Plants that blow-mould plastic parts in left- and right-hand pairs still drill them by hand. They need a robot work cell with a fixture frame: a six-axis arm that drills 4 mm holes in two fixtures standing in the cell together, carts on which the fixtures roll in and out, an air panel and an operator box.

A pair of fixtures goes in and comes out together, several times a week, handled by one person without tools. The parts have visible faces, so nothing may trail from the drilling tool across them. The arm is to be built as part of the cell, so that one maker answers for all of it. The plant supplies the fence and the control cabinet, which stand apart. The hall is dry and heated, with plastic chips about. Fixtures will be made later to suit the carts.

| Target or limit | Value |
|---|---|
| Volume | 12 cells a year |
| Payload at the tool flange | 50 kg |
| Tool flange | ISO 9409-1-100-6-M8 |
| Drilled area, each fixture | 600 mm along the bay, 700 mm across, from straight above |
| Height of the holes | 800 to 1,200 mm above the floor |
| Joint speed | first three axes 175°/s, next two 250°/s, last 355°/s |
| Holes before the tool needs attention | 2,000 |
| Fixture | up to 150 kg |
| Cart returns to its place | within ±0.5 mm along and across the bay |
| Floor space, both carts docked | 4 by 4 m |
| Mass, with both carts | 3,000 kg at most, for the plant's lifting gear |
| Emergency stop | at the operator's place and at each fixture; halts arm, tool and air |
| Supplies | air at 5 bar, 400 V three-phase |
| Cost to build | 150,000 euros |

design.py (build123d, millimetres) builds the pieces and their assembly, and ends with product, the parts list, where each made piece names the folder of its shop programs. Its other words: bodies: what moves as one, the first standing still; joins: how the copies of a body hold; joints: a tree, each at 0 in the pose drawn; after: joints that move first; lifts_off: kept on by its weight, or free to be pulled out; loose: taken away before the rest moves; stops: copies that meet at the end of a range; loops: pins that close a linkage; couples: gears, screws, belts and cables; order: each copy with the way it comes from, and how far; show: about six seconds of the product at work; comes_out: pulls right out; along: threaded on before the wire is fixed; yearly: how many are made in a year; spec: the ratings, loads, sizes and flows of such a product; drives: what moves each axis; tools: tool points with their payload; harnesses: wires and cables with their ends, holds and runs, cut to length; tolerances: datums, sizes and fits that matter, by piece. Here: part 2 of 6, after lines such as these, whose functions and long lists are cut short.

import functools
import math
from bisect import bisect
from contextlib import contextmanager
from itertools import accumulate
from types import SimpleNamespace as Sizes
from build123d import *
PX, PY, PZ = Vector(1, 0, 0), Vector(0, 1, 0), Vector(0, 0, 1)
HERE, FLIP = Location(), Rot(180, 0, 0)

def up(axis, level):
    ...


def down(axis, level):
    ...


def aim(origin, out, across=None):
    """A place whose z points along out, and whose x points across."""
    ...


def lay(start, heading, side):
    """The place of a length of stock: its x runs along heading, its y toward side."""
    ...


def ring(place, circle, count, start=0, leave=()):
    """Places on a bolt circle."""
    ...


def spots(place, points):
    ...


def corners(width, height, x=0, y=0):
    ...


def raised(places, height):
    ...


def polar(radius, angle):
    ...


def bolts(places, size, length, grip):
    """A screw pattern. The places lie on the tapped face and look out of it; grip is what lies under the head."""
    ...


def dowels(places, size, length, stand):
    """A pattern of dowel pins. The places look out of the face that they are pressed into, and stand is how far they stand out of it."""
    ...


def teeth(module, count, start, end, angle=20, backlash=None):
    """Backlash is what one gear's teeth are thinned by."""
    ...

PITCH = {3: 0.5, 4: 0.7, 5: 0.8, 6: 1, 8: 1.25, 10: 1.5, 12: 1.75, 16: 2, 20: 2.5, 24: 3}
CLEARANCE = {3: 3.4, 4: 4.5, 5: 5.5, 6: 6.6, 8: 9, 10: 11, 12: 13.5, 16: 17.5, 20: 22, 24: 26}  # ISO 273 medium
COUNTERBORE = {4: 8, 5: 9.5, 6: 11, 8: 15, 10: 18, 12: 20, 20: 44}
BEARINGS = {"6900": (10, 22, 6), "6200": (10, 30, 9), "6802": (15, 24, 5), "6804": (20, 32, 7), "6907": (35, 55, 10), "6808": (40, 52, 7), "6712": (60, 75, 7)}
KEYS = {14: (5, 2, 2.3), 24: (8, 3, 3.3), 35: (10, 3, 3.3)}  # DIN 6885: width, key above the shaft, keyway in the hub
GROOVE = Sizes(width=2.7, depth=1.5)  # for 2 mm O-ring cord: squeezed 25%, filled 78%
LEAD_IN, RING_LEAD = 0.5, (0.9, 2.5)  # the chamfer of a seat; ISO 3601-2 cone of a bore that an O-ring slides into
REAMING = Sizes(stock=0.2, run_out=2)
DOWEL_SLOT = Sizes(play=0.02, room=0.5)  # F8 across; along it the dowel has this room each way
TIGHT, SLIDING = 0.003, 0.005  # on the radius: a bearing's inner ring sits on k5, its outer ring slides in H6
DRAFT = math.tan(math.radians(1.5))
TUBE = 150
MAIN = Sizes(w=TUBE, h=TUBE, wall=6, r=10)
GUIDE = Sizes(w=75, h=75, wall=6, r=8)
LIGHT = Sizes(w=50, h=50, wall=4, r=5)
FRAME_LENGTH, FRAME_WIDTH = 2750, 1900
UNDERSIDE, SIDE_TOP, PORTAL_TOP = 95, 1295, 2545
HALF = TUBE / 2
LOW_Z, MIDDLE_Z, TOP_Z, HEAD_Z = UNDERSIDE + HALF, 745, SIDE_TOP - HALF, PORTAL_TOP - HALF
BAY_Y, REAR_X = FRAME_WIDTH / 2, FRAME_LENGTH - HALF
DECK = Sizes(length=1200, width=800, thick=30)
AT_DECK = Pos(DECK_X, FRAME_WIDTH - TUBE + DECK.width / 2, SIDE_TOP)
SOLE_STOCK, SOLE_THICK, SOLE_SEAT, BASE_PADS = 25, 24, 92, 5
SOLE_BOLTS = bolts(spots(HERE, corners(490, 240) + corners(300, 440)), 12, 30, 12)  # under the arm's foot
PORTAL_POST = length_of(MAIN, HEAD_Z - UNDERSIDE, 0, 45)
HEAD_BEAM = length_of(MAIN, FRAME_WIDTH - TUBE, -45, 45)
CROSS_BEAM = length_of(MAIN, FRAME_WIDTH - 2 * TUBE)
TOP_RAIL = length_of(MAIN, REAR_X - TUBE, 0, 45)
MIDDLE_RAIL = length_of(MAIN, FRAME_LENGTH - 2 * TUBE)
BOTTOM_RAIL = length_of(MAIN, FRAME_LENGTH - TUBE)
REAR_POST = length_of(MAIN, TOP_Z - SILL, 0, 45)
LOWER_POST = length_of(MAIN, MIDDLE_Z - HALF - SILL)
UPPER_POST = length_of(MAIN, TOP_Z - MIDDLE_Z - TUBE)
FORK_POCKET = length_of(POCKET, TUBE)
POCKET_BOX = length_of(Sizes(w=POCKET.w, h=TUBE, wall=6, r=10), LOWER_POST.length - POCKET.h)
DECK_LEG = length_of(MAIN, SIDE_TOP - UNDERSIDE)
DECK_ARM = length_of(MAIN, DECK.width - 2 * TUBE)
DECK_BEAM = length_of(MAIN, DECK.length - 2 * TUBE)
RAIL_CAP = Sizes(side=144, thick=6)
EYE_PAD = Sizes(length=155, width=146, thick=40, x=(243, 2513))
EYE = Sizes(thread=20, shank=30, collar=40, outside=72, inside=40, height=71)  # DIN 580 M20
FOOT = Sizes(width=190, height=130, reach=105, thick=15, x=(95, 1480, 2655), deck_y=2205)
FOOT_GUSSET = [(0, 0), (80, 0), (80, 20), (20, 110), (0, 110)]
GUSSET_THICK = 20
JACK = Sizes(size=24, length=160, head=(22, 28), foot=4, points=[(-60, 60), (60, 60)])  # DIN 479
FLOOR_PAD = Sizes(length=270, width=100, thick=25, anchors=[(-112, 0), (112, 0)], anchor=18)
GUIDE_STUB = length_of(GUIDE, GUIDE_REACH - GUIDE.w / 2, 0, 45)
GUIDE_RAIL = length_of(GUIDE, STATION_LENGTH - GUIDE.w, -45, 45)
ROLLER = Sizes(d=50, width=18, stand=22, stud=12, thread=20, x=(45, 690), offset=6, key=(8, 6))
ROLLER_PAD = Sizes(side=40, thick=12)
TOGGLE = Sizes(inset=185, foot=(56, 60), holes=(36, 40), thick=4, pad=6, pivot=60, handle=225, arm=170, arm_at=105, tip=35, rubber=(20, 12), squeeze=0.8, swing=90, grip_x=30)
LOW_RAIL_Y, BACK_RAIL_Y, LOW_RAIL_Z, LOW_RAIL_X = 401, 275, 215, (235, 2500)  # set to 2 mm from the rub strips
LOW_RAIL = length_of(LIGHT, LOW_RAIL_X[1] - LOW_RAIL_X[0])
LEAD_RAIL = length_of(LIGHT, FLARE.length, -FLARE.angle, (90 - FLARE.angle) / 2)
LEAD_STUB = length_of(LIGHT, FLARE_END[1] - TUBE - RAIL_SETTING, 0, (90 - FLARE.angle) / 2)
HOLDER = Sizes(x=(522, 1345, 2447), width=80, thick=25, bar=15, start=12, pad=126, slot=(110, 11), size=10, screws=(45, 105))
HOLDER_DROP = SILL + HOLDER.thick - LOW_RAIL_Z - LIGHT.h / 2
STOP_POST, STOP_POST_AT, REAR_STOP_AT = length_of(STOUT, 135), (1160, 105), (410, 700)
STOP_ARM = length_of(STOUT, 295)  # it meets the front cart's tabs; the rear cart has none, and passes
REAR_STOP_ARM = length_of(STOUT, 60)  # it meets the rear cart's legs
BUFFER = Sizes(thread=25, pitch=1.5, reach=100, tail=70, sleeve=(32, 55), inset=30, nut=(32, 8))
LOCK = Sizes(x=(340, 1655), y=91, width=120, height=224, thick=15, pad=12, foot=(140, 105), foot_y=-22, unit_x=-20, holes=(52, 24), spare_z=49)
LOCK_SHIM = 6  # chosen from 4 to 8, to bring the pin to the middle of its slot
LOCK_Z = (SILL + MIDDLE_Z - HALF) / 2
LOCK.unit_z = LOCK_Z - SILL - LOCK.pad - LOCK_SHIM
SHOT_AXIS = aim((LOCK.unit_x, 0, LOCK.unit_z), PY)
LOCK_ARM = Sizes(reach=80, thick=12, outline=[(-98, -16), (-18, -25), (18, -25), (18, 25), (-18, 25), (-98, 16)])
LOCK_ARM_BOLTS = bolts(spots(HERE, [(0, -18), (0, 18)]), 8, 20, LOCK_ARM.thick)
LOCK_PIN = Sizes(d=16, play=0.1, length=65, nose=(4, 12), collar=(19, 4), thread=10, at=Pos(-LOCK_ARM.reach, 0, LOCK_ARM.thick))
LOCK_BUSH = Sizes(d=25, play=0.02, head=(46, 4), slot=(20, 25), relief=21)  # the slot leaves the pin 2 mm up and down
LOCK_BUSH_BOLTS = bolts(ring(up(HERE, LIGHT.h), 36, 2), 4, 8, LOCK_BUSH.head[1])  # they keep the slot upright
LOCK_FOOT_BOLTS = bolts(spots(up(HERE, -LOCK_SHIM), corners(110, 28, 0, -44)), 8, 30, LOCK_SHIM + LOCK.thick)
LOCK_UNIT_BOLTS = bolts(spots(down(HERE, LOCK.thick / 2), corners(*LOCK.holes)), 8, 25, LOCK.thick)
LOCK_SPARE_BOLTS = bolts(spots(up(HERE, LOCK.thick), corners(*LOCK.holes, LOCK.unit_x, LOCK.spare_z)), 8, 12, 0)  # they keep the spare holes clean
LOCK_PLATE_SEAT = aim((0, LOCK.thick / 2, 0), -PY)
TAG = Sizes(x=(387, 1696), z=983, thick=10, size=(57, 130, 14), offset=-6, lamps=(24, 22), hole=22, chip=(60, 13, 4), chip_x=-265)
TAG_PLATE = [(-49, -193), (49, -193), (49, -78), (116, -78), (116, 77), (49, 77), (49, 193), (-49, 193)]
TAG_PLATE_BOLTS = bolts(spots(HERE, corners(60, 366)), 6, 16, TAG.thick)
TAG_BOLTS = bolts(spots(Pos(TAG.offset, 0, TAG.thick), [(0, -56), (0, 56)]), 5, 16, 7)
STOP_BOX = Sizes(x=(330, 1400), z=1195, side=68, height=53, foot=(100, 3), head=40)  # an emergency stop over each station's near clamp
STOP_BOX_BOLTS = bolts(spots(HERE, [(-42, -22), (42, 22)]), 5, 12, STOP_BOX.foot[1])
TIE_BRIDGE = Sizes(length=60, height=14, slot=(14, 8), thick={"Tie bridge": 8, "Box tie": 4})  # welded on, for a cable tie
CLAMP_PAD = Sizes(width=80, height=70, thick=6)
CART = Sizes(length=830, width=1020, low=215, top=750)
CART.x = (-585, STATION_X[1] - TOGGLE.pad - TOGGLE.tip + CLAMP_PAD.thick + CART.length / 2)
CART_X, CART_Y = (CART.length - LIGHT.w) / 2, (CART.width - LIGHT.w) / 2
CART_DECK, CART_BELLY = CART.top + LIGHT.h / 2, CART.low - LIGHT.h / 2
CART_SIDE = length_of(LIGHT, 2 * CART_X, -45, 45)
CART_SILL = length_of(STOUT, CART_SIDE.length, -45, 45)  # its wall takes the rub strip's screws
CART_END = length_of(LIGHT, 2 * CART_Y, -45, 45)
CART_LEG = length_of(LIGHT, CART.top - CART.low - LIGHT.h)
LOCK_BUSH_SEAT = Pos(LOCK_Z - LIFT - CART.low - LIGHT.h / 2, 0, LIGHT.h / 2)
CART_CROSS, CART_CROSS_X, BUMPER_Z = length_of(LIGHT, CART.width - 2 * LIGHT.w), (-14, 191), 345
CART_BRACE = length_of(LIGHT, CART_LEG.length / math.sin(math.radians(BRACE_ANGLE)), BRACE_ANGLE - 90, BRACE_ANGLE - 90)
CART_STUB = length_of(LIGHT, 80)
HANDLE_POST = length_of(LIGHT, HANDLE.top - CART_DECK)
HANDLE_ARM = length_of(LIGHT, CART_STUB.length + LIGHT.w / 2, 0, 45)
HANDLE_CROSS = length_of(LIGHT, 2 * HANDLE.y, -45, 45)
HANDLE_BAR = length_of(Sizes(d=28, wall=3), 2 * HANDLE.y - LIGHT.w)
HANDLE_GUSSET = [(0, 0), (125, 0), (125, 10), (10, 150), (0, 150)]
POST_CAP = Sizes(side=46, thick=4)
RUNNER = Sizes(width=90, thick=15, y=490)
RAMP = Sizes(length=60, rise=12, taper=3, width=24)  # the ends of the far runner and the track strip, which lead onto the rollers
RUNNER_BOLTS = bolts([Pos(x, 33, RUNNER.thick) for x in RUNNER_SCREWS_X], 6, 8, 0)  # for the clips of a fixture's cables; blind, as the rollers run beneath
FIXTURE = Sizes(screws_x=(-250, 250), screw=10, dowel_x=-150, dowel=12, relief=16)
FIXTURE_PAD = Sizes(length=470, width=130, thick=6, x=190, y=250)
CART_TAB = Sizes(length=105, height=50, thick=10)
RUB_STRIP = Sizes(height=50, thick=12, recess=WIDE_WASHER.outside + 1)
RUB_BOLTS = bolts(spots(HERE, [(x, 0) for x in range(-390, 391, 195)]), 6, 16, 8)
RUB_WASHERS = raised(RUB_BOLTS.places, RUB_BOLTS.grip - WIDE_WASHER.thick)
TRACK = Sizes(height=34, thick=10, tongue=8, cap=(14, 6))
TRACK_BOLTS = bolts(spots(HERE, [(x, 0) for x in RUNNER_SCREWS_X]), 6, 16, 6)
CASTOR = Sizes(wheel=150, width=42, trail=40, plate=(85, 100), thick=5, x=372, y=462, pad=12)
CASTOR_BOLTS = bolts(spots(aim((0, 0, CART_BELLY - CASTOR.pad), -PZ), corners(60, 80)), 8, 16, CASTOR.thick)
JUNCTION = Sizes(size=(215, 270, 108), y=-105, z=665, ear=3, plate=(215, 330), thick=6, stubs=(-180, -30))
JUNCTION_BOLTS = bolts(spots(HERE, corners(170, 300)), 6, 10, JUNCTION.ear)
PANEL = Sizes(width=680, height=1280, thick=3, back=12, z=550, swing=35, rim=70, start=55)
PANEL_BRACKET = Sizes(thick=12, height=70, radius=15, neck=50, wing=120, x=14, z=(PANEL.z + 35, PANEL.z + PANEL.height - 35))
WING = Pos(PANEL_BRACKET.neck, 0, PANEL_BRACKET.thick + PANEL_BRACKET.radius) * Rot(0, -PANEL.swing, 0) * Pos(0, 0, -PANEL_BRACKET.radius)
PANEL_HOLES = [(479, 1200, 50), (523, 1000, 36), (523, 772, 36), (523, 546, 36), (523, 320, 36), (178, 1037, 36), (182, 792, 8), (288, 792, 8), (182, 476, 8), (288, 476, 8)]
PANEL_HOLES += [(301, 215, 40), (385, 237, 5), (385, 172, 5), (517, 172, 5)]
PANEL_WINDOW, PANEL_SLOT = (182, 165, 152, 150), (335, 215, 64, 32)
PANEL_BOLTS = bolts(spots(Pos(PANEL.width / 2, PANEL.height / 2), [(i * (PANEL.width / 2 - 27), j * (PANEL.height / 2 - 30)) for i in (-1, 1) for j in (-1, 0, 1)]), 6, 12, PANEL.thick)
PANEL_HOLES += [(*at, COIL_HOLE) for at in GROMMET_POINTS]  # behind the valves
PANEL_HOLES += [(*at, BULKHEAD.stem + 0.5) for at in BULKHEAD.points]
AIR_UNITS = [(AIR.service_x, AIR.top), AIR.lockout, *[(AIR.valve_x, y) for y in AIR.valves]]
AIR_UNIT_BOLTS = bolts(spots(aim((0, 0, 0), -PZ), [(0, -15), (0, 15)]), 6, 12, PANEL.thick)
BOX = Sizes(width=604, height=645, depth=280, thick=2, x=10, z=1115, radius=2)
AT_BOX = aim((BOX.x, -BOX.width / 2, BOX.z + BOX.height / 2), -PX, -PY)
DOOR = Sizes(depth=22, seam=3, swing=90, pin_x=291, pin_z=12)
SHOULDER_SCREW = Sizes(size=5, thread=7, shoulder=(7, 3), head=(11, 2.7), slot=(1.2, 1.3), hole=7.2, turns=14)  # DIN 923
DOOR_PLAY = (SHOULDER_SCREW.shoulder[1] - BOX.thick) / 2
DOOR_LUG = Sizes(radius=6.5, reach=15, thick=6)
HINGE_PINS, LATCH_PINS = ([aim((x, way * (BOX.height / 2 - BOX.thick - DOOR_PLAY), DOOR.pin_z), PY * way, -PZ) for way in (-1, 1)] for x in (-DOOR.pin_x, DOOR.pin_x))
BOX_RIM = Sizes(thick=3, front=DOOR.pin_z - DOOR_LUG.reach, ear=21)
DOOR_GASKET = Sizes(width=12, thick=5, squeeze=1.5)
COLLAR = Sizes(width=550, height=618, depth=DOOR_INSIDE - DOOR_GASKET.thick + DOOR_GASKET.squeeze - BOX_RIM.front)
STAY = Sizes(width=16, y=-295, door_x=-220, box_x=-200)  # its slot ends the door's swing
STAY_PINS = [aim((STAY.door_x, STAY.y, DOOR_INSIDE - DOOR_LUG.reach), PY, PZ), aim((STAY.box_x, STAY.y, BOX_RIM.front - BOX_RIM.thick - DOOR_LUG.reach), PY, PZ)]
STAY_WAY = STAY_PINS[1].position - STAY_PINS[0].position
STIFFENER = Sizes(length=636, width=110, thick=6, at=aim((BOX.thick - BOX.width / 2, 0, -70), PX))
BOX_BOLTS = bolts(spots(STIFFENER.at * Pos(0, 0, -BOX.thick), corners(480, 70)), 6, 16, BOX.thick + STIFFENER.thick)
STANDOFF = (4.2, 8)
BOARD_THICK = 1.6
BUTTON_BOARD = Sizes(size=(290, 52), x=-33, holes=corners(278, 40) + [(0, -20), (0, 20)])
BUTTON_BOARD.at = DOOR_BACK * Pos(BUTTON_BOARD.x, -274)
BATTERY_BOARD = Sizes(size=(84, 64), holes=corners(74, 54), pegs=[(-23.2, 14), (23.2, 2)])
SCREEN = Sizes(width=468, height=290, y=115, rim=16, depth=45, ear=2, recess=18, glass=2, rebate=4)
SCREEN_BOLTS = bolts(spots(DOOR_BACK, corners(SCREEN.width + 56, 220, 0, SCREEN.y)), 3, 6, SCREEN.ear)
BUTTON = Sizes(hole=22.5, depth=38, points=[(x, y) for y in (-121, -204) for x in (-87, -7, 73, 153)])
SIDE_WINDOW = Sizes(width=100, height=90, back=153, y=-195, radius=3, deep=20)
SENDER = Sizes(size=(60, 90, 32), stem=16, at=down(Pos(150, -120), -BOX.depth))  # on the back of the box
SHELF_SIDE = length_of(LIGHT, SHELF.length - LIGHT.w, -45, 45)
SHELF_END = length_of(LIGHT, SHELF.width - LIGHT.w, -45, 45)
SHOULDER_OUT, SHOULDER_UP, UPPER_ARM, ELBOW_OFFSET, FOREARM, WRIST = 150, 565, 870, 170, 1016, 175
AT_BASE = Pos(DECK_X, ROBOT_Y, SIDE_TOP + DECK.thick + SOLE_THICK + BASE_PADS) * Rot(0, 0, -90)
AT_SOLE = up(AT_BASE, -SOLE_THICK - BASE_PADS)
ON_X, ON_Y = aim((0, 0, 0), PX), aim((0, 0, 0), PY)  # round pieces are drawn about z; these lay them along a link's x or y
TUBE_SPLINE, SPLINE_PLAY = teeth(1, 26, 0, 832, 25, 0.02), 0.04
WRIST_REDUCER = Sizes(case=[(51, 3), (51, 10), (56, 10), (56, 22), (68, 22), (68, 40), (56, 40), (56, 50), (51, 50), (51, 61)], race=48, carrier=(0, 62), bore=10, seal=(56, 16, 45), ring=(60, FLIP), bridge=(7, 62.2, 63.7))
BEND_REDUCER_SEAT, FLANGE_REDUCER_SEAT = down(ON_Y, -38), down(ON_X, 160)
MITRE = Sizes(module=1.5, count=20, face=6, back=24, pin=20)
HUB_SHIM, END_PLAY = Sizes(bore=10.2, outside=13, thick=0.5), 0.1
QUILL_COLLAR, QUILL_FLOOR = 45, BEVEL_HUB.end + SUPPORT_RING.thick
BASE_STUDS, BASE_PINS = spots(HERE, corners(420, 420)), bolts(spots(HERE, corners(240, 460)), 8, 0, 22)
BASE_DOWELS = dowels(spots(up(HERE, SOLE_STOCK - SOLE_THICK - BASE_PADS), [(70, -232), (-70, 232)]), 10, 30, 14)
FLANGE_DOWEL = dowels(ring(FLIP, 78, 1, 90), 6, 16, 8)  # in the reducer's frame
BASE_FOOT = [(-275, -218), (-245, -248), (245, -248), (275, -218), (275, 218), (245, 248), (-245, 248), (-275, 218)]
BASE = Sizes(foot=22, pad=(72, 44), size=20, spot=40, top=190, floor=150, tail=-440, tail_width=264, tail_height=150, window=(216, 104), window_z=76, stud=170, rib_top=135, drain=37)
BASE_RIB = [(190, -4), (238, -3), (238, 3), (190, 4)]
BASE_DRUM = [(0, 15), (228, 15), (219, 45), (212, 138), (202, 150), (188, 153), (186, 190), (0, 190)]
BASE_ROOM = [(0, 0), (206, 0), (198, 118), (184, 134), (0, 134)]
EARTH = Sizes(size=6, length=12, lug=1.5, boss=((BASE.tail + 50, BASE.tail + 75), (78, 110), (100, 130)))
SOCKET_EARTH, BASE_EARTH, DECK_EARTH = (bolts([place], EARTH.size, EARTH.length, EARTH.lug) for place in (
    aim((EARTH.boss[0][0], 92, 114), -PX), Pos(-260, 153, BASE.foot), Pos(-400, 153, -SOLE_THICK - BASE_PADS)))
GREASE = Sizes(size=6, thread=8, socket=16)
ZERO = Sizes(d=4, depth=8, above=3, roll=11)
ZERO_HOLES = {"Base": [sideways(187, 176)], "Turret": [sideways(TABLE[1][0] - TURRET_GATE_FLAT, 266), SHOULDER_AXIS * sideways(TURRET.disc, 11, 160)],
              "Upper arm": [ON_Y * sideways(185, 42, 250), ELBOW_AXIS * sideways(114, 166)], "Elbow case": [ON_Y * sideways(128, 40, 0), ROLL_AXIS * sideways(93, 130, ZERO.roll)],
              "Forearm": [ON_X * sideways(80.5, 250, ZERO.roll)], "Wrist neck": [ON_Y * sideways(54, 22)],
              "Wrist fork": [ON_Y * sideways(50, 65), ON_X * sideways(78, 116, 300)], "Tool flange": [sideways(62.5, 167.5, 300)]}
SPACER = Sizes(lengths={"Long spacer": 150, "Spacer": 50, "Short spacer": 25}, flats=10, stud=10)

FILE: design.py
NECK = Sizes(flange=(120, -161, -141), spigot=(66, 5), barrel=54, y=(-38, 42), pocket=(70, 16), web=36, seat=(60, 28), bearing=-QUILL_COLLAR, relief=(52.4, -53), nose=(49, -22))
SPIGOT_MIDDLE = NECK.flange[1] - NECK.spigot[1] / 2
NECK_ROWS = [(-146, -44, 44, -43, 43, 2.2, 0), (-126, -43, 43, -42, 42, 2.4, 0), (-108, -38, 38, -42, 42, 3, 0), (-90, -33, 33, -42, 42, 3.4, 0), (-62, -33, 33, -39, 39, 3.4, 0), (-30, -33, 33, -35, 35, 3.4, 0)]
FORK_NOSE = [(0, 73), (42, 75), (52, 81), (63, 96), (74, 108), (78, 113), (78, 120), (0, 120)]
FORK = Sizes(gap=46, near=(88, 78, 56), far=(50, 88, 46), front=114, bores=[(112, 108), (104, 96), (92, 82)], slot=(21, 55.5), spur=(81, 97), steps=[(34, 50), (26, 38)], pad=(24, 16, 34), lip=(71, 48), corner=6.5)
SIDE_COVER = Sizes(plate=5, rib=(20, 100, -25), hump=(76, 102, 33, 109), room=(29, 105), pillow=(MITRE.back, 72, 18, 56.5), relief=(44, 2), corner=4.5, bore=19)
CAP_BORE = WRIST_REDUCER.seal[0] + 0.1
BEND_CAP = [(0, 64), (52, 64), (52, 50.5), (CAP_BORE, 50.5), (CAP_BORE, 40 + RING_LEAD[1]), (CAP_BORE + RING_LEAD[0], 40), (68, 40), (68.5, 40.5), (76, 40.5), (76, 51), (73, 54), (57, 54), (56, 65), (52, 68), (0, 68)]
SEAL_CAP = [(CAP_BORE + RING_LEAD[0], 138), (72, 138), (72, 145), (65.5, 148), (64, 158), (52, 158), (52, 150.5), (CAP_BORE, 150.5), (CAP_BORE, 138 + RING_LEAD[1])]
TOOL_FLANGE = [(0, 157), (9.98, 157), (9.98, 160), (62.5, 160), (62.5, 175), (31.5, 175), (31.5, 168), (0, 168)]  # ISO 9409-1-100-6-M8
FLANGE_THICK = WRIST - TOOL_FLANGE[2][1]
FLANGE_SLOT = ON_X.inverse() * FLANGE_REDUCER_SEAT * up(FLANGE_DOWEL.places[0], FLANGE_THICK)
CARTRIDGE = [(15 + SLIDING, MITRE.back), (17.75, MITRE.back), (17.75, 28), (30 + TIGHT, 28), (30 + TIGHT, 55), (19, 55), (19, 48),
             (15 + SLIDING, 48), (15 + SLIDING, 39 - END_PLAY), (13, 39 - END_PLAY), (13, 33), (15 + SLIDING, 33)]
BEARING_SLEEVE = [(23.5, -156), (26.15, -156), (26.15, -57), (25.8, -55), (25.8, -52), (23.5, -52)]

# ---------------------------------------------------------------- Tool
ADAPTER = [(22, -5), (31.48, -5), (31.48, 0), (60, 0), (60, 28), (38, 30), (38, 130), (60, 132), (60, 150), (22, 150)]
TOOL_PLATE = Sizes(x=150, thick=12, outline=[(-70, -100), (-50, -118), (50, -118), (70, -100), (70, 122), (-70, 122)])
TOOL_EAR = Sizes(base=[(66, 58), (180, 58), (218, 123), (64, 123)], wing=[(64, 0), (218, 0), (214, 15), (68, 15)], angle=-90, radius=9, thick=6, way=-1)
TOOL_GUARD = Sizes(base=[(96, 120), (118, 60), (168, 60), (168, 120), (162, 212), (84, 212)], wing=[(84, 0), (162, 0), (240, 150), (238, 160), (165, 166), (84, 16)], angle=-20, radius=12, thick=8, way=1)
SIDE_PLATE_SCREW = (6, 16)
GUARD_PAD, GUARD_HOLE = Sizes(length=72, width=22, thick=15, at=(197, 150)), (170, 98)
GUARD_PAD_BOLTS = bolts(spots(HERE, [(GUARD_PAD.at[0] + x, GUARD_PAD.at[1]) for x in (-24, 24)]), *SIDE_PLATE_SCREW, TOOL_GUARD.thick)
TOOL_PLATE_BOLTS = bolts(ring(up(ON_X, TOOL_PLATE.x), 100, 6), 8, 20, 7)
HEAD_BOLTS = bolts(spots(down(ON_X, TOOL_PLATE.x + TOOL_PLATE.thick), corners(56, 170)), 8, 25, TOOL_PLATE.thick)
HEAD_DOWELS = dowels(ring(up(ON_X, TOOL_PLATE.x), 60, 2), 6, 28, 20)  # from the adapter, through the plate, into the head
SIDE_PLATE_POINTS = [(TOOL_PLATE.x + TOOL_PLATE.thick / 2, z) for z in (72, 106)]
DRILL_HEAD = Sizes(outline=[(162, -112), (228, -132), (258, -84), (258, 30), (240, 165), (162, 150)], width=90,
                   battery=[(188, 155), (240, 165), (266, 262), (206, 272)], hook=[(224, -120), (272, -122), (276, -100), (266, -100), (264, -112), (224, -108)],
                   journal=[(0, 180), (12, 180), (12, 215), (16, 215), (16, 235), (12, 235), (12, 265), (0, 265)], z=-18, nose=(40, 264), spindle=(24, 392), chuck=412, bit=(4, 391, 446),
                   bay=((193, 233), (-30, 30), (80, 170)), window=((190, 232), (-36, 45), (45, 130)), port=(193, -10, 10), radio=(22, 40, 190, -95), radio_height=10)
# The receiver lies between battery and motor. Its contactors stay shut only while it hears the sender, which the stop chain feeds
RECEIVER = Sizes(size=(54, 92, 24), ears=(20, 114), at=aim((211, DRILL_HEAD.width / 2, 87.5), PY))
RECEIVER_BOLTS = bolts(spots(HERE, [(0, -51), (0, 51)]), 4, 8, 2)

# ---------------------------------------------------------------- Places that several pieces share


def across(side, y):
    """A distance from the frame's outer face, on the near side (1) or the far side (-1)."""
    return BAY_Y - side * (BAY_Y - y)


def rail_at(side, z):
    return lay((TUBE, across(side, HALF), z), PX, PZ)


AT_TAGS = [aim((x, FRAME_WIDTH - TUBE, TAG.z), -PY) for x in TAG.x]
AT_STOP_BOXES = [aim((x, TUBE, STOP_BOX.z), PY) for x in STOP_BOX.x]
AT_LOCKS = [Pos(LOCK.x[0], LOCK.y, LOCK_Z - LOCK.unit_z), Pos(LOCK.x[1], LOCK.y, LOCK_Z + LOCK.unit_z) * Rot(0, 180, 0)]
TOGGLE_BOLTS = bolts(spots(up(HERE, -TOGGLE.pad), corners(*TOGGLE.holes)), 6, 18, TOGGLE.pad + TOGGLE.thick)
TOGGLE_SEAT = aim((TOGGLE.inset, GUIDE.w / 2 + TOGGLE.pad, 0), PY)
ROLLER_SEATS = [aim((x, GUIDE.w / 2, -ROLLER.offset), PY) for x in ROLLER.x]  # below the middle on the near side, above it on the far side
RUB_SEAT = aim((CART_X, LIGHT.w / 2, 0), PY)
TRACK_SEAT = aim((0, -RUNNER.width / 2, RUNNER.thick / 2), -PY)


# ================================================================ Features, used inside a BuildPart
FROM_FACE, INTO_FACE = (Align.CENTER, Align.CENTER, Align.MIN), (Align.CENTER, Align.CENTER, Align.MAX)


def area_of(points):
    return sum(a[0] * b[1] - b[0] * a[1] for a, b in zip(points, points[1:] + points[:1])) / 2


def with_neighbours(points):
    """Each corner of an outline, counter-clockwise, with the directions of the sides before and after it."""
    points = [Vector(*p) for p in (points if area_of(points) > 0 else points[::-1])]
    return [(b, (b - a).normalized(), (c - b).normalized()) for a, b, c in zip(points[-1:] + points[:-1], points, points[1:] + points[:1])]


def inset(points, distance):
    """The outline moved inward by distance."""
    moved = [p + PZ.cross(a + b) * (distance / (1 + a.dot(b))) for p, a, b in with_neighbours(points)]
    return [(p.X, p.Y) for p in moved]


def broken(profile, edge=LEAD_IN):
    """A half section with a lead-in chamfer on each square outside corner."""
    out = []
    for p, a, b in with_neighbours(profile):
        out += [p - a * edge, p + b * edge] if a.cross(b).Z > 0.9 and p.X > 0 else [p]
    return [(round(p.X, 3), round(p.Y, 3)) for p in out]


def outline(points, place=HERE, radius=0):
    with BuildSketch(Plane(place)) as sketch:
        Polygon(*(points if area_of(points) > 0 else points[::-1]), align=None)
        if radius:
            fillet(sketch.vertices(), radius)
    return sketch.sketch


def view(axis, level):
    """A sketch plane square to an axis. Its points are (y, z), (x, z) or (x, y)."""
    return {"x": aim((level, 0, 0), PX), "y": aim((0, level, 0), -PY), "z": Pos(0, 0, level)}[axis]


def prism(points, axis, start, end, radius=0, mode=Mode.ADD):
    extrude(outline(points, view(axis, start), radius), end - start, dir={"x": PX, "y": PY, "z": PZ}[axis], mode=mode)


def drafted(points, axis, parting, *ends, radius=0):
    """A prism that tapers from the mould's parting to each of its ends."""
    for end in ends:
        taper = abs(end - parting) * DRAFT
        loft([outline(points, view(axis, parting), radius), outline(inset(points, taper), view(axis, end), radius and radius - taper)], ruled=True)


def turned(profile, place=HERE, mode=Mode.ADD):
    revolve(outline(profile, place * Plane.XZ.location), Axis(place.position, Plane(place).z_dir), mode=mode)


def drum(diameter, start, end, place=HERE, mode=Mode.ADD):
    with Locations(up(place, min(start, end))):
        Cylinder(diameter / 2, abs(end - start), align=FROM_FACE, mode=mode)


def block(x, y, z, mode=Mode.ADD):
    with Locations((min(x), min(y), min(z))):
        Box(abs(x[1] - x[0]), abs(y[1] - y[0]), abs(z[1] - z[0]), align=Align.MIN, mode=mode)


def hexagon(flats, start, end, place=HERE, mode=Mode.ADD):
    extrude(outline([polar(flats / math.sqrt(3), a) for a in range(0, 360, 60)], up(place, start)), end - start, mode=mode)


def holes(places, diameter, depth):
    with Locations(*places):
        Cylinder(diameter / 2, depth, align=INTO_FACE, mode=Mode.SUBTRACT)


def seat(place, diameter, depth, lead=(LEAD_IN, LEAD_IN)):
    """A bore with a lead-in, sunk into the face that place lies on."""
    r = diameter / 2
    turned([(0, 0), (0, -depth), (r, -depth), (r, -lead[1]), (r + lead[0], 0)], place, Mode.SUBTRACT)


def sealed_seat(place, diameter, depth):
    """A seat with a step at its mouth, in which an O-ring lies round the pilot."""
    holes([place], diameter + 2 * GROOVE.width, GROOVE.depth)
    seat(up(place, -GROOVE.depth), diameter, depth - GROOVE.depth)


def housing(number):
    """The bore for a bearing's outer ring."""
    return BEARINGS[number][1] + 2 * SLIDING


def seen_from(place, pattern):
    """A screw pattern in the coordinates of a piece that stands at place."""
    return bolts([place.inverse() * p for p in pattern.places], pattern.size, pattern.length, pattern.grip)


def moved_to(place, pattern):
    return seen_from(place.inverse(), pattern)


def thread_depth(pattern):
    return math.ceil(pattern.length - pattern.grip + 1.5 * PITCH[pattern.size])


def tapped(pattern, through=0):
    """The tapped holes of a pattern: through a wall, or blind with the tap drill's run-out."""
    holes(pattern.places, pattern.size, through or thread_depth(pattern))
    if not through:
        holes(pattern.places, round(pattern.size - PITCH[pattern.size] + 0.01, 1), thread_depth(pattern) + 2 * PITCH[pattern.size])


def cleared(pattern, sunk=0):
    """The clearance holes of a pattern, with counterbores that reach sunk above the heads' seats."""
    holes(raised(pattern.places, pattern.grip), CLEARANCE[pattern.size], pattern.grip)
    if sunk:
        holes(raised(pattern.places, pattern.grip + sunk), COUNTERBORE[pattern.size], sunk)


def spot_faced(places, through=0):
    """M6 holes in a cast face, each with a flat round it."""
    holes(raised(places, 6), COUNTERBORE[8], 6)
    tapped(bolts(places, 6, SPACER.stud, 0), through)


def grease_way(place, length):
    """An M6 port with the drilling behind it."""
    holes([place], GREASE.size, GREASE.thread)
    holes([place], GREASE.size - PITCH[GREASE.size], length)


def reamed(places, diameter, depth):
    """Blind reamed holes, with the drill's run-out."""
    holes(places, diameter, depth)
    holes(places, diameter - REAMING.stock, depth + REAMING.run_out)


def pin_seats(pins):
    """Places, diameter and depth of the holes that dowels are pressed into."""
    return pins.places, pins.size, pins.length - pins.grip


def pin_holes(pins):
    """Places, diameter and depth of the holes that go over dowels."""
    return [place * FLIP for place in pins.places], pins.size, pins.grip + 1


def slot_outline(place, size, inward=0):
    """A slot that points at its piece's z axis, and so holds a dowel only against turning."""
    with BuildSketch(Plane.XY.offset(place.position.Z)) as sketch:
        with Locations((place.position.X, place.position.Y)):
            SlotOverall(size + 2 * (DOWEL_SLOT.room - inward), size + DOWEL_SLOT.play - 2 * inward, math.degrees(math.atan2(place.position.Y, place.position.X)))
    return sketch.sketch


def dowel_slot(place, size, depth):
    extrude(slot_outline(place, size), depth, dir=-Plane(place).z_dir, mode=Mode.SUBTRACT)


def zero_holes(piece):
    return raised(ZERO_HOLES[piece], ZERO.above), ZERO.d, ZERO.above + ZERO.depth


def plate(points, thick, radius=0):
    extrude(outline(points, HERE, radius), thick)


def sawn(cut):
    """A length of box section along x, with its mitres."""
    s = cut.section
    with BuildSketch(Plane.YZ.offset(-s.w)) as section:
        RectangleRounded(s.w, s.h, s.r)
        RectangleRounded(s.w - 2 * s.wall, s.h - 2 * s.wall, s.r - s.wall, mode=Mode.SUBTRACT)
    extrude(section.sketch, cut.length + 2 * s.w)
    a, b = (math.tan(math.radians(mitre)) * 0.6 * s.w for mitre in (cut.start, cut.end))
    prism([(-a, -0.6 * s.w), (cut.length - b, -0.6 * s.w), (cut.length + b, 0.6 * s.w), (a, 0.6 * s.w)], "z", -s.h, s.h, mode=Mode.INTERSECT)


def flank(gear, steps=(0, 0.1, 0.25, 0.62, 1)):
    """(radius, half the gap's angle) up a hobbed flank: the rack corner's trochoid, then the involute."""
    angle, root = math.radians(gear.angle), gear.pitch - 1.25 * gear.module
    gap, base = math.pi * gear.module / 4 + gear.backlash / 2, gear.pitch * math.cos(angle)
    points = []
    for step in steps:
        r = root + step * (gear.tip - root)
        run, roll = math.sqrt(r * r - root * root), math.acos(min(base / r, 1))
        trochoid = abs(math.atan(run / root) - run / gear.pitch) + (gap - 1.25 * gear.module * math.tan(angle)) / gear.pitch
        involute = gap / gear.pitch + math.tan(roll) - roll - math.tan(angle) + angle
        points.append((r, math.degrees(involute if run > 1.25 * gear.module / math.tan(angle) and r > base else trochoid)))
    return points


def toothed(gear):
    """The face of a spur gear, with a gap on its x axis."""
    step, side = 360 / gear.count, flank(gear)
    edges = []
    for k in range(gear.count):
        rising = [Vector(polar(r, k * step + a)) for r, a in side]
        falling = [Vector(polar(r, (k + 1) * step - a)) for r, a in side[::-1]]
        for points, onward in ((rising, falling[0]), (falling, polar(side[0][0], (k + 1) * step + side[0][1]))):
            edges += [Edge.make_three_point_arc(*points[:3]), Edge.make_three_point_arc(*points[2:]), Edge.make_line(points[-1], onward)]
    return Face(Wire(edges))


def gear_blank(profile, gear):
    """A turned blank with its hobbed rim."""
    root = gear.pitch - 1.25 * gear.module
    extrude(Pos(0, 0, gear.start) * toothed(gear), gear.end - gear.start, dir=PZ)
    drum(2 * root - 1, gear.start, gear.end, mode=Mode.SUBTRACT)
    turned([(min(r, root - 0.25), z) for r, z in broken(profile) if r < gear.tip])


def spline_bore(spline):
    """The outline that a hub is broached to for a splined shaft."""
    side = flank(teeth(spline.module, spline.count, 0, 0, spline.angle, -SPLINE_PLAY), (0.1, 0.55, 1.05))
    step = 360 / spline.count
    return [polar(r, k * step + a) for k in range(spline.count) for r, a in side + [(r, step - a) for r, a in side[::-1]]]


def keyway(shaft, start, end):
    width, _, depth = KEYS[shaft]
    block((0, shaft / 2 + depth), (-width / 2, width / 2), (start, end), Mode.SUBTRACT)


def key(shaft, start, end):
    width, height, _ = KEYS[shaft]
    block((0, shaft / 2 + height), (-width / 2 + 0.01, width / 2 - 0.01), (start, end))


def section(x, y0, y1, z0, z1, n, mid):
    """A cast link's outline across x: n is 2 for an ellipse and 8 for nearly square; both halves lean in from the parting at mid."""
    y, half, edges = (y0 + y1) / 2, (y1 - y0) / 2, []
    for high in (z1 - mid, z0 - mid):
        lean = DRAFT * abs(high)
        turns = [k * math.pi / 400 for k in range(401)]
        rise = [abs(math.sin(t)) ** (2 / n) if 0 < k < 400 else 0 for k, t in enumerate(turns)]
        fine = [Vector(x, y + (half - lean * r) * math.copysign(abs(math.cos(t)) ** (2 / n), math.cos(t)), mid + high * r) for t, r in zip(turns, rise)]
        run = [0, *accumulate((b - a).length for a, b in zip(fine, fine[1:]))]
        marks = [(bisect(run, s := run[-1] * k / 12) - 1, s) for k in range(1, 12)]
        points = [fine[0], *(fine[i] + (fine[i + 1] - fine[i]) * ((s - run[i]) / (run[i + 1] - run[i])) for i, s in marks), fine[-1]]
        ways = [Vector(0, -lean, way * high).normalized() * (run[-1] / 12) for way in (1, -1)]
        edges.append(Edge.make_spline(points, ways, parameters=list(range(13)), scale=False))
    return Wire(edges)


def flowing(rows, wall=0, count=14):
    """A smooth body through rows (x, y0, y1, z0, z1, n, mid), or with wall the room inside it."""
    rows = [(x, y0 + wall, y1 - wall, z0 + wall, z1 - wall, n, mid) for x, y0, y1, z0, z1, n, mid in rows]
    rates = [[(v - u) / (b[0] - a[0]) for u, v in zip(a, b)] for a, b in zip(rows, rows[1:])]
    slopes = [rates[0], *([2 * p * q / (p + q) if p * q > 0 else 0 for p, q in zip(a, b)] for a, b in zip(rates, rates[1:])), rates[-1]]
    wires = []
    for i in range(count):
        x = rows[0][0] + i * (rows[-1][0] - rows[0][0]) / (count - 1)
        k = min(bisect([row[0] for row in rows], x), len(rows) - 1) - 1
        h = rows[k + 1][0] - rows[k][0]
        t = (x - rows[k][0]) / h
        wires.append(section(*((1 + 2 * t) * (1 - t) ** 2 * a + t * (1 - t) ** 2 * h * p + t * t * (3 - 2 * t) * b + t * t * (t - 1) * h * q
                               for a, b, p, q in zip(rows[k], rows[k + 1], slopes[k], slopes[k + 1]))))
    return Solid.make_loft(wires)


# ================================================================ Sawn lengths of the frame and the carts
def make_portal_post():
    with BuildPart() as part:
        sawn(PORTAL_POST)
    return part.part


def make_head_beam():
    with BuildPart() as part:
        sawn(HEAD_BEAM)
    return part.part


def make_cross_beam():
    with BuildPart() as part:
        sawn(CROSS_BEAM)
    return part.part


def make_top_rail():
    with BuildPart() as part:
        sawn(TOP_RAIL)
        for at in AT_STOP_BOXES:
            tapped(seen_from(rail_at(1, TOP_Z), moved_to(at, STOP_BOX_BOLTS)), through=MAIN.wall)
    return part.part


def make_middle_rail():
    with BuildPart() as part:
        sawn(MIDDLE_RAIL)
    return part.part


def make_bottom_rail():
    with BuildPart() as part:
        sawn(BOTTOM_RAIL)
    return part.part


def make_rear_post():
    with BuildPart() as part:
        sawn(REAR_POST)
    return part.part


def make_lower_post():
    with BuildPart() as part:
        sawn(LOWER_POST)
    return part.part


def make_upper_post():
    with BuildPart() as part:
        sawn(UPPER_POST)
    return part.part


def make_fork_pocket():
    with BuildPart() as part:
        sawn(FORK_POCKET)
    return part.part


def make_pocket_box():
    with BuildPart() as part:
        sawn(POCKET_BOX)
    return part.part


def make_deck_leg():
    with BuildPart() as part:
        sawn(DECK_LEG)
    return part.part


def make_deck_arm():
    with BuildPart() as part:
        sawn(DECK_ARM)
    return part.part


def make_deck_beam():
    with BuildPart() as part:
        sawn(DECK_BEAM)
    return part.part


def make_guide_stub():
    with BuildPart() as part:
        sawn(GUIDE_STUB)
    return part.part


def make_low_rail():
    with BuildPart() as part:
        sawn(LOW_RAIL)
    return part.part


def make_lead_rail():
    with BuildPart() as part:
        sawn(LEAD_RAIL)
    return part.part


def make_lead_stub():
    with BuildPart() as part:
        sawn(LEAD_STUB)
    return part.part


def make_stop_post():
    with BuildPart() as part:
        sawn(STOP_POST)
    return part.part


def buffer_seat(arm):
    return aim((arm.length - BUFFER.inset, arm.section.w / 2, 0), PY)


def stop_arm(arm):
    with BuildPart() as part:
        sawn(arm)
        holes([buffer_seat(arm)], BUFFER.thread, arm.section.w)
    return part.part


def make_stop_arm():
    return stop_arm(STOP_ARM)


def make_rear_stop_arm():
    return stop_arm(REAR_STOP_ARM)


def make_cart_end():
    with BuildPart() as part:
        sawn(CART_END)
    return part.part


def make_cart_leg():
    with BuildPart() as part:
        sawn(CART_LEG)
    return part.part


def make_lock_leg():
    """The cart's leg that takes the station's lock pin."""
    with BuildPart() as part:
        sawn(CART_LEG)
        holes([LOCK_BUSH_SEAT], LOCK_BUSH.d, LIGHT.h)
        tapped(moved_to(LOCK_BUSH_SEAT * FLIP, LOCK_BUSH_BOLTS), through=LIGHT.wall)
    return part.part


def lock_bush_blank():
    """Half section of the bush before its slot is milled."""
    s = LOCK_BUSH
    shank, bore, top = (s.d - s.play) / 2, LOCK_PIN.d / 2 - 1, LIGHT.h + s.head[1]
    return [(bore, 0), (shank, 0), (shank, LIGHT.h), (s.head[0] / 2, LIGHT.h), (s.head[0] / 2, top), (s.relief / 2, top), (s.relief / 2, s.slot[1] + 2), (bore, s.slot[1])]


def lock_slot(level, grow=0):
    with BuildSketch(Plane.XY.offset(level)) as sketch:
        SlotOverall(LOCK_BUSH.slot[0] + 2 * grow, LOCK_PIN.d + 2 * grow)
    return sketch.sketch


def make_lock_bush():
    """Its slot holds the pin along the bay only, so that the rollers alone set the cart's height."""
    with BuildPart() as part:
        turned(broken(lock_bush_blank()))
        extrude(lock_slot(0), LIGHT.h, mode=Mode.SUBTRACT)
        cleared(LOCK_BUSH_BOLTS)
    return part.part


def make_cart_cross():
    with BuildPart() as part:
        sawn(CART_CROSS)
    return part.part


def make_cart_brace():
    with BuildPart() as part:
        sawn(CART_BRACE)
    return part.part


def make_cart_stub():
    with BuildPart() as part:
        sawn(CART_STUB)
    return part.part


def make_cart_side():
    with BuildPart() as part:
        sawn(CART_SIDE)
        holes([Pos(CART_X + x, 0, LIGHT.h / 2) for x in (*FIXTURE.screws_x, FIXTURE.dowel_x)], FIXTURE.relief, LIGHT.h)
    return part.part


def make_handle_post():
    with BuildPart() as part:
        sawn(HANDLE_POST)
    return part.part


def make_handle_arm():
    with BuildPart() as part:
        sawn(HANDLE_ARM)
    return part.part

def make_handle_cross():
    with BuildPart() as part:
        sawn(HANDLE_CROSS)
    return part.part


def make_shelf_side():
    with BuildPart() as part:
        sawn(SHELF_SIDE)
    return part.part


def make_shelf_end():
    with BuildPart() as part:
        sawn(SHELF_END)
    return part.part


def make_box_post():
    """The portal post that the operator box is bolted to."""
    with BuildPart() as part:
        sawn(PORTAL_POST)
        tapped(seen_from(lay((HALF, HALF, UNDERSIDE), PZ, -PY), moved_to(AT_BOX, BOX_BOLTS)), through=MAIN.wall)
    return part.part


def make_far_top_rail():
    with BuildPart() as part:
        sawn(TOP_RAIL)
        holes([rail_at(-1, TOP_Z).inverse() * at * p for at in AT_TAGS for p in TAG_PLATE_BOLTS.places[2:]], TAG_PLATE_BOLTS.size, MAIN.wall)
    return part.part


def make_far_middle_rail():
    with BuildPart() as part:
        sawn(MIDDLE_RAIL)
        holes([rail_at(-1, MIDDLE_Z).inverse() * at * p for at in AT_TAGS for p in TAG_PLATE_BOLTS.places[:2]], TAG_PLATE_BOLTS.size, MAIN.wall)
    return part.part


def make_clamp_stub():
    with BuildPart() as part:
        sawn(GUIDE_STUB)
        tapped(moved_to(TOGGLE_SEAT, TOGGLE_BOLTS), through=GUIDE.wall)
    return part.part


def make_guide_rail():
    with BuildPart() as part:
        sawn(GUIDE_RAIL)
        holes(ROLLER_SEATS, CLEARANCE[ROLLER.stud], GUIDE.wall)
    return part.part


def make_cart_sill():
    with BuildPart() as part:
        sawn(CART_SILL)
        tapped(moved_to(RUB_SEAT, RUB_BOLTS), through=CART_SILL.section.wall)
    return part.part


def make_handle_bar():
    with BuildPart() as part:
        drum(HANDLE_BAR.section.d, 0, HANDLE_BAR.length)
        drum(HANDLE_BAR.section.d - 2 * HANDLE_BAR.section.wall, 0, HANDLE_BAR.length, mode=Mode.SUBTRACT)
    return part.part


# ================================================================ Plates of the frame
def make_deck_plate():
    with BuildPart() as part:
        plate(corners(DECK.length, DECK.width), DECK.thick, 8)
        tapped(seen_from(AT_DECK, moved_to(AT_BASE, DECK_EARTH)), through=DECK.thick)
        tapped(seen_from(AT_DECK, moved_to(AT_SOLE, SOLE_BOLTS)))
    return part.part


def make_sole_plate():
    """The arm stands on its four seats, between two dowels. It is milled alone, and screwed to the deck plate when all welding is done."""
    with BuildPart() as part:
        plate(BASE_FOOT, SOLE_STOCK, 16)
        holes(raised(BASE_STUDS, SOLE_STOCK), SOLE_SEAT, SOLE_STOCK - SOLE_THICK)
        holes(raised(BASE_PINS.places, SOLE_STOCK), CLEARANCE[BASE_PINS.size], SOLE_STOCK)
        holes(raised(BASE_STUDS, SOLE_THICK), BASE.size, SOLE_THICK)
        holes(raised(BASE_DOWELS.places, SOLE_THICK + BASE_PADS), BASE_DOWELS.size, SOLE_STOCK)
        cleared(SOLE_BOLTS, sunk=SOLE_STOCK)
    return part.part


def make_rail_cap():
    with BuildPart() as part:
        plate(corners(RAIL_CAP.side, RAIL_CAP.side), RAIL_CAP.thick, 7)
    return part.part


def make_post_cap():
    with BuildPart() as part:
        plate(corners(POST_CAP.side, POST_CAP.side), POST_CAP.thick, 3)
    return part.part


def make_eye_pad():
    with BuildPart() as part:
        plate(corners(EYE_PAD.length, EYE_PAD.width), EYE_PAD.thick, 5)
        holes([Pos(0, 0, EYE_PAD.thick)], EYE.thread, EYE_PAD.thick)
    return part.part


def make_foot_back():
    with BuildPart() as part:
        plate(corners(FOOT.width, FOOT.height), FOOT.thick, 2)
    return part.part


def make_foot_ledge():
    with BuildPart() as part:
        plate(corners(FOOT.width, FOOT.reach, 0, FOOT.reach / 2), FOOT.thick, 4)
        holes(spots(Pos(0, 0, FOOT.thick), JACK.points), CLEARANCE[JACK.size], FOOT.thick)
    return part.part


def make_foot_gusset():
    with BuildPart() as part:
        plate(FOOT_GUSSET, GUSSET_THICK, 2)
    return part.part


def make_floor_pad():
    with BuildPart() as part:
        plate(corners(FLOOR_PAD.length, FLOOR_PAD.width), FLOOR_PAD.thick, 6)
        holes([Pos(x, 0, FLOOR_PAD.thick) for x, _ in JACK.points], JACK.size, FLOOR_PAD.thick)
        holes(spots(Pos(0, 0, FLOOR_PAD.thick), FLOOR_PAD.anchors), FLOOR_PAD.anchor, FLOOR_PAD.thick)
    return part.part


def make_holder_pad():
    with BuildPart() as part:
        plate(corners(HOLDER.width, HOLDER.pad, 0, HOLDER.start + HOLDER.pad / 2), HOLDER.thick, 3)
        holes([Pos(0, y, HOLDER.thick) for y in HOLDER.screws], HOLDER.size, HOLDER.thick)
    return part.part


def make_holder_bar():
    """Its slot sets the low rail to the carts' width."""
    length = LOW_RAIL_Y + LIGHT.w / 2 - HOLDER.start
    with BuildPart() as part:
        plate(corners(HOLDER.width, length, 0, HOLDER.start + length / 2), HOLDER.bar, 3)
        with BuildSketch():
            with Locations((0, sum(HOLDER.screws) / 2 + 10)):
                SlotOverall(*HOLDER.slot, rotation=90)
        extrude(amount=HOLDER.bar, mode=Mode.SUBTRACT)
    return part.part


def make_holder_block():
    with BuildPart() as part:
        plate(corners(HOLDER.width - 16, HOLDER_DROP), GUSSET_THICK, 1)
    return part.part


def make_roller_pad():
    """Welded into the open end of a guide rail, it gives a roller's stud its thread."""
    with BuildPart() as part:
        plate(corners(ROLLER_PAD.side, ROLLER_PAD.side), ROLLER_PAD.thick, 3)
        holes([up(HERE, ROLLER_PAD.thick)], ROLLER.stud, ROLLER_PAD.thick)
    return part.part


def make_lock_pad():
    with BuildPart() as part:
        plate(corners(*LOCK.foot, 0, LOCK.foot_y), LOCK.pad, 4)
        tapped(moved_to(up(HERE, LOCK.pad + LOCK_SHIM), LOCK_FOOT_BOLTS), through=LOCK.pad)
    return part.part


def make_lock_shim():
    with BuildPart() as part:
        plate(corners(*LOCK.foot, 0, LOCK.foot_y), LOCK_SHIM, 4)
        cleared(LOCK_FOOT_BOLTS)
    return part.part


def make_lock_foot():
    with BuildPart() as part:
        plate(corners(*LOCK.foot, 0, LOCK.foot_y), LOCK.thick, 4)
        cleared(LOCK_FOOT_BOLTS)
    return part.part


def make_lock_plate():
    with BuildPart() as part:
        plate(corners(LOCK.width, LOCK.height, 0, LOCK.thick + LOCK.height / 2), LOCK.thick, 3)
        cleared(seen_from(LOCK_PLATE_SEAT, moved_to(SHOT_AXIS, LOCK_UNIT_BOLTS)))
        tapped(LOCK_SPARE_BOLTS, through=LOCK.thick)
    return part.part


def make_lock_arm():
    with BuildPart() as part:
        plate(LOCK_ARM.outline, LOCK_ARM.thick, 6)
        cleared(LOCK_ARM_BOLTS)
        holes([LOCK_PIN.at], LOCK_PIN.thread, LOCK_ARM.thick)
    return part.part


def make_toggle_pad():
    with BuildPart() as part:
        plate(corners(*TOGGLE.foot), TOGGLE.pad, 2)
        holes(raised(TOGGLE_BOLTS.places, 2 * TOGGLE.pad), CLEARANCE[TOGGLE_BOLTS.size], TOGGLE.pad)
    return part.part


def make_tie_bridge(piece="Tie bridge"):
    s = TIE_BRIDGE
    with BuildPart() as part:
        plate(corners(s.length, s.height, 0, s.height / 2), s.thick[piece], 1)
        prism(corners(s.slot[0], 2 * s.slot[1]), "z", 0, s.thick[piece], 2, Mode.SUBTRACT)
    return part.part


def make_box_tie():
    return make_tie_bridge("Box tie")


def make_tag_plate():
    with BuildPart() as part:
        plate(TAG_PLATE, TAG.thick, 3)
        cleared(TAG_PLATE_BOLTS)
        tapped(TAG_BOLTS, through=TAG.thick)
        holes([Pos(TAG.offset, 0, TAG.thick)], TAG.hole, TAG.thick)
    return part.part


# ================================================================ Plates of the carts
def ramps(level, rise):
    """The two wedges that are cut off the ends of a bar as long as a cart."""
    return [[(way * (CART.length / 2 - RAMP.length), level), (way * CART.length / 2, level), (way * CART.length / 2, level + rise)] for way in (-1, 1)]


def fixture_holes(side):
    """The places of a fixture's screws, and of its dowel, on the near (1) or the far (-1) runner."""
    return [[Pos(x, side * (RUNNER.y - CART_Y), RUNNER.thick) for x in row] for row in (FIXTURE.screws_x, [FIXTURE.dowel_x])]


def runner_plate(side):
    plate(corners(CART.length, RUNNER.width), RUNNER.thick, 2)
    for places, diameter in zip(fixture_holes(side), (FIXTURE.screw, FIXTURE.dowel)):
        holes(places, diameter, RUNNER.thick)


def make_near_runner():
    """It carries the track strip."""
    with BuildPart() as part:
        runner_plate(1)
        tapped(moved_to(TRACK_SEAT, TRACK_BOLTS))
    return part.part


def make_far_runner():
    """Its outer edge rides on the station's plain rollers."""
    with BuildPart() as part:
        runner_plate(-1)
        for wedge in ramps(0, RAMP.rise):
            prism(wedge, "y", RUNNER.width / 2 - RAMP.width, RUNNER.width / 2, mode=Mode.SUBTRACT)
        tapped(RUNNER_BOLTS)
    return part.part


def track_outline(stock=0):
    """The track strip from the side; stock is left on its lower edge, between the ramps."""
    top, end, foot = RUNNER.thick / 2, CART.length / 2, CART.length / 2 - RAMP.length * (1 + stock / RAMP.rise)
    half = [(foot, top - TRACK.height - stock), (end, top - TRACK.height + RAMP.rise), (end, top)]
    return outline(half + [(-x, y) for x, y in half[::-1]])


def track_tongue():
    """The track strip's tongue from below, with a taper at each end."""
    side = (TRACK.thick - TRACK.tongue) / 2
    (left, _, left_tip), (right, _, right_tip) = ramps(side, RAMP.taper)
    flank = [left_tip, left, right, right_tip]
    return flank + [(x, TRACK.thick - z) for x, z in flank[::-1]]


def make_track_strip():
    """Its tongue is milled on both sides and on its edge, and runs between the flanges of the station's track rollers."""
    with BuildPart() as part:
        plate(corners(CART.length, RUNNER.thick), TRACK.thick)
        prism(track_tongue(), "y", -TRACK.height, -RUNNER.thick / 2)
        extrude(track_outline(), TRACK.thick, mode=Mode.INTERSECT)
        cleared(TRACK_BOLTS, sunk=TRACK.thick)
    return part.part


def make_wear_strip():
    with BuildPart() as part:
        plate(corners(CART.length, TRACK.cap[0]), TRACK.cap[1], 2)
    return part.part


def make_rub_strip():
    with BuildPart() as part:
        plate(corners(CART.length, RUB_STRIP.height), RUB_STRIP.thick, 3)
        cleared(RUB_BOLTS)
        holes(raised(RUB_WASHERS, RUB_STRIP.thick), RUB_STRIP.recess, RUB_STRIP.thick)
    return part.part


def make_fixture_pad():
    with BuildPart() as part:
        plate(corners(FIXTURE_PAD.length, FIXTURE_PAD.width), FIXTURE_PAD.thick, 2)
    return part.part


def make_castor_pad():
    with BuildPart() as part:
        plate(corners(*CASTOR.plate), CASTOR.pad, 5)
        tapped(seen_from(Pos(0, 0, CART_BELLY - CASTOR.pad), CASTOR_BOLTS), through=CASTOR.pad)
    return part.part


def make_cart_tab():
    with BuildPart() as part:
        plate(corners(CART_TAB.length, CART_TAB.height), CART_TAB.thick, 2)
    return part.part


def make_clamp_pad():
    with BuildPart() as part:
        plate(corners(CLAMP_PAD.width, CLAMP_PAD.height), CLAMP_PAD.thick, 2)
    return part.part


def make_handle_gusset():
    with BuildPart() as part:
        plate(HANDLE_GUSSET, JUNCTION.thick, 2)
    return part.part


def make_junction_plate():
    with BuildPart() as part:
        plate(corners(*JUNCTION.plate), JUNCTION.thick, 5)
        tapped(moved_to(Pos(0, 0, JUNCTION.thick), JUNCTION_BOLTS), through=JUNCTION.thick)
    return part.part


# ================================================================ Air panel and operator box
def make_panel_bracket():
    s = PANEL_BRACKET
    with BuildPart() as part:
        block((0, s.neck), (-s.height / 2, s.height / 2), (0, s.thick))
        revolve(part.faces().sort_by(Axis.X)[-1], Axis((s.neck, 0, s.thick + s.radius), -PY), PANEL.swing)
        extrude(outline(corners(s.wing, s.height, s.wing / 2), WING), -s.thick)
    return part.part


def make_panel_frame():
    sheet = corners(PANEL.width, PANEL.height, PANEL.width / 2, PANEL.height / 2)
    with BuildPart() as part:
        plate(sheet, PANEL.back, 4)
        prism(inset(sheet, PANEL.rim), "z", 0, PANEL.back, 15, Mode.SUBTRACT)
        tapped(moved_to(Pos(0, 0, PANEL.back), PANEL_BOLTS), through=PANEL.back)
    return part.part


def make_air_panel():
    with BuildPart() as part:
        with BuildSketch():
            RectangleRounded(PANEL.width, PANEL.height, 4, align=Align.MIN)
            for x, y, diameter in PANEL_HOLES:
                with Locations((x, y)):
                    Circle(diameter / 2, mode=Mode.SUBTRACT)
            with Locations(PANEL_WINDOW[:2]):
                RectangleRounded(*PANEL_WINDOW[2:], 15, mode=Mode.SUBTRACT)
            with Locations(PANEL_SLOT[:2]):
                RectangleRounded(*PANEL_SLOT[2:], 5, mode=Mode.SUBTRACT)
        extrude(amount=PANEL.thick)
        cleared(PANEL_BOLTS)
        for point in AIR_UNITS:
            cleared(moved_to(Pos(*point, PANEL.thick), AIR_UNIT_BOLTS))
    return part.part


def channel(width, depth, length, plane):
    """Sheet of the box's thickness bent to a U: its back lies on the plane's x axis and its legs rise along y."""
    t, r = BOX.thick, BOX.radius
    with BuildSketch(plane) as sketch:
        RectangleRounded(width, 2 * depth, r + t, align=(Align.CENTER, Align.MIN))
        with Locations((0, t)):
            RectangleRounded(width - 2 * t, 2 * depth, r, align=(Align.CENTER, Align.MIN), mode=Mode.SUBTRACT)
        Rectangle(width, depth, align=(Align.CENTER, Align.MIN), mode=Mode.INTERSECT)
    extrude(sketch.sketch, length / 2, both=True)


def make_box_wrap():
    """Back and sides of the operator box."""
    with BuildPart() as part:
        channel(BOX.width, BOX.depth, BOX.height, Plane((0, 0, -BOX.depth), x_dir=PX, z_dir=-PY))
        prism(corners(SIDE_WINDOW.height, SIDE_WINDOW.width, SIDE_WINDOW.y, -SIDE_WINDOW.back), "x", 0, BOX.width, SIDE_WINDOW.radius, Mode.SUBTRACT)
        cleared(BOX_BOLTS)
        holes([SENDER.at], BUTTON.hole, BOX.thick)
    return part.part


def make_box_stiffener():
    """It spreads the pull of the four screws that the box hangs on."""
    with BuildPart() as part:
        plate(corners(STIFFENER.length, STIFFENER.width), STIFFENER.thick, 3)
        cleared(seen_from(STIFFENER.at, BOX_BOLTS))
    return part.part


def make_box_end():
    """Top or bottom of the operator box."""
    with BuildPart() as part:
        plate(corners(BOX.width - 2 * BOX.thick, BOX.depth - BOX.thick, 0, (BOX.depth - BOX.thick) / 2), BOX.thick, BOX.radius + 0.5)
    return part.part


def collar_line(offset=0):
    """Outline and corner radius of the collar's outer face, moved outward by offset."""
    return corners(COLLAR.width + 2 * offset, COLLAR.height + 2 * offset), max(BOX.radius + BOX.thick + offset, 2)


def make_box_rim():
    """It is welded into the box's mouth, and carries the collar and the lugs."""
    opening, radius = collar_line(-BOX.thick)
    with BuildPart() as part:
        plate(corners(BOX.width - 2 * BOX.thick, BOX.height - 2 * BOX.thick), BOX_RIM.thick, 1)
        prism(opening, "z", 0, BOX_RIM.thick, radius, Mode.SUBTRACT)
        plate(corners(BOX_RIM.ear, BOX_RIM.ear, STAY.box_x, STAY.y - BOX_RIM.ear / 2), BOX_RIM.thick, 2)
    return part.part


def make_box_collar():
    """One half of the collar."""
    with BuildPart() as part:
        channel(COLLAR.width, COLLAR.height / 2, COLLAR.depth, Plane.XZ)
    return part.part


def make_door_gasket():
    (outside, wide), (inside, tight) = (collar_line((way * DOOR_GASKET.width - BOX.thick) / 2) for way in (1, -1))
    with BuildPart() as part:
        plate(outside, DOOR_GASKET.thick, wide)
        prism(inside, "z", 0, DOOR_GASKET.thick, tight, Mode.SUBTRACT)
    return part.part


def make_door_lug():
    s = DOOR_LUG
    with BuildPart() as part:
        drum(2 * s.radius, 0, s.thick)
        plate(corners(s.reach, 2 * s.radius, s.reach / 2), s.thick)
        holes([up(HERE, s.thick)], SHOULDER_SCREW.size, s.thick)
    return part.part


def make_door_stay():
    hole, hinge_pin = SHOULDER_SCREW.hole, HINGE_PINS[0]
    opened = hinge_pin * Rot(0, 0, DOOR.swing) * hinge_pin.inverse() * STAY_PINS[0]
    near, far = STAY_WAY.length - 3, (opened.position - STAY_PINS[1].position).length - (hole - SHOULDER_SCREW.shoulder[0]) / 2
    with BuildPart() as part:
        with BuildSketch():
            SlotCenterPoint(((far + 3) / 2, 0), (0, 0), STAY.width)
            Circle(hole / 2, mode=Mode.SUBTRACT)
            SlotCenterPoint(((near + far) / 2, 0), (far, 0), hole, mode=Mode.SUBTRACT)
        extrude(amount=BOX.thick)
    return part.part


def door_notch():
    """How far from the middle the door's hinge edge ends, to clear the lugs."""
    return HINGE_PINS[1].position.Y - DOOR_LUG.thick - 2


def make_box_door():
    corner = 2 * (BOX.thick + BOX.radius)
    with BuildPart() as part:
        channel(BOX.width, DOOR.depth - DOOR.seam, BOX.height - corner, Plane((0, 0, DOOR.depth), x_dir=PX, z_dir=PY))
        channel(BOX.height, DOOR.depth - DOOR.seam, BOX.width - corner, Plane((0, 0, DOOR.depth), x_dir=PY, z_dir=-PX))
        prism(corners(SCREEN.width, SCREEN.height, 0, SCREEN.y), "z", 0, DOOR.depth, 2, Mode.SUBTRACT)
        holes(spots(Pos(0, 0, DOOR.depth), BUTTON.points), BUTTON.hole, BOX.thick)
        holes(SCREEN_BOLTS.places + spots(BUTTON_BOARD.at, BUTTON_BOARD.holes), *STANDOFF)
        holes(raised(HINGE_PINS + LATCH_PINS, DOOR_PLAY + BOX.thick), SHOULDER_SCREW.hole, BOX.thick)
        for way in (-1, 1):
            block((-BOX.width / 2, (corner - BOX.width) / 2), (way * door_notch(), way * BOX.height / 2), (0, DOOR.depth), Mode.SUBTRACT)
    return part.part


def bare_board(board):
    with BuildPart() as part:
        plate(corners(*board.size), BOARD_THICK)
        holes(spots(Pos(0, 0, BOARD_THICK), board.holes), 3.2, BOARD_THICK)
    return part.part


def make_button_board():
    return bare_board(BUTTON_BOARD)


def make_battery_board():
    with BuildPart() as part:
        add(bare_board(BATTERY_BOARD))
        holes(spots(Pos(0, 0, BOARD_THICK), BATTERY_BOARD.pegs), 2.6, BOARD_THICK)
    return part.part


# ================================================================ Arm: castings
@functools.cache
def base_body():
    with BuildPart() as body:
        drafted(BASE_FOOT, "z", 0, BASE.foot, radius=16)
        for stud in BASE_STUDS:
            drafted(corners(BASE.pad[0], BASE.pad[0], stud.position.X, stud.position.Y), "z", 0, BASE.pad[1], -BASE_PADS, radius=20)
        turned(BASE_DRUM)
        for angle in range(45, 360, 90):
            drafted([polar(r, angle + a) for r, a in BASE_RIB], "z", 0, BASE.rib_top, radius=6)
        drafted(corners(300, BASE.tail_width, BASE.tail + 140), "z", 0, BASE.tail_height)
        block((BASE.tail - 20, BASE.tail), (-200, 200), (0, 200), Mode.SUBTRACT)
    return body.part


@functools.cache
def base_room():
    with BuildPart() as room:
        turned(BASE_ROOM)
        prism(corners(*BASE.window, 0, BASE.window_z), "x", BASE.tail, -120, 14)
        block(*EARTH.boss, Mode.SUBTRACT)
    return room.part
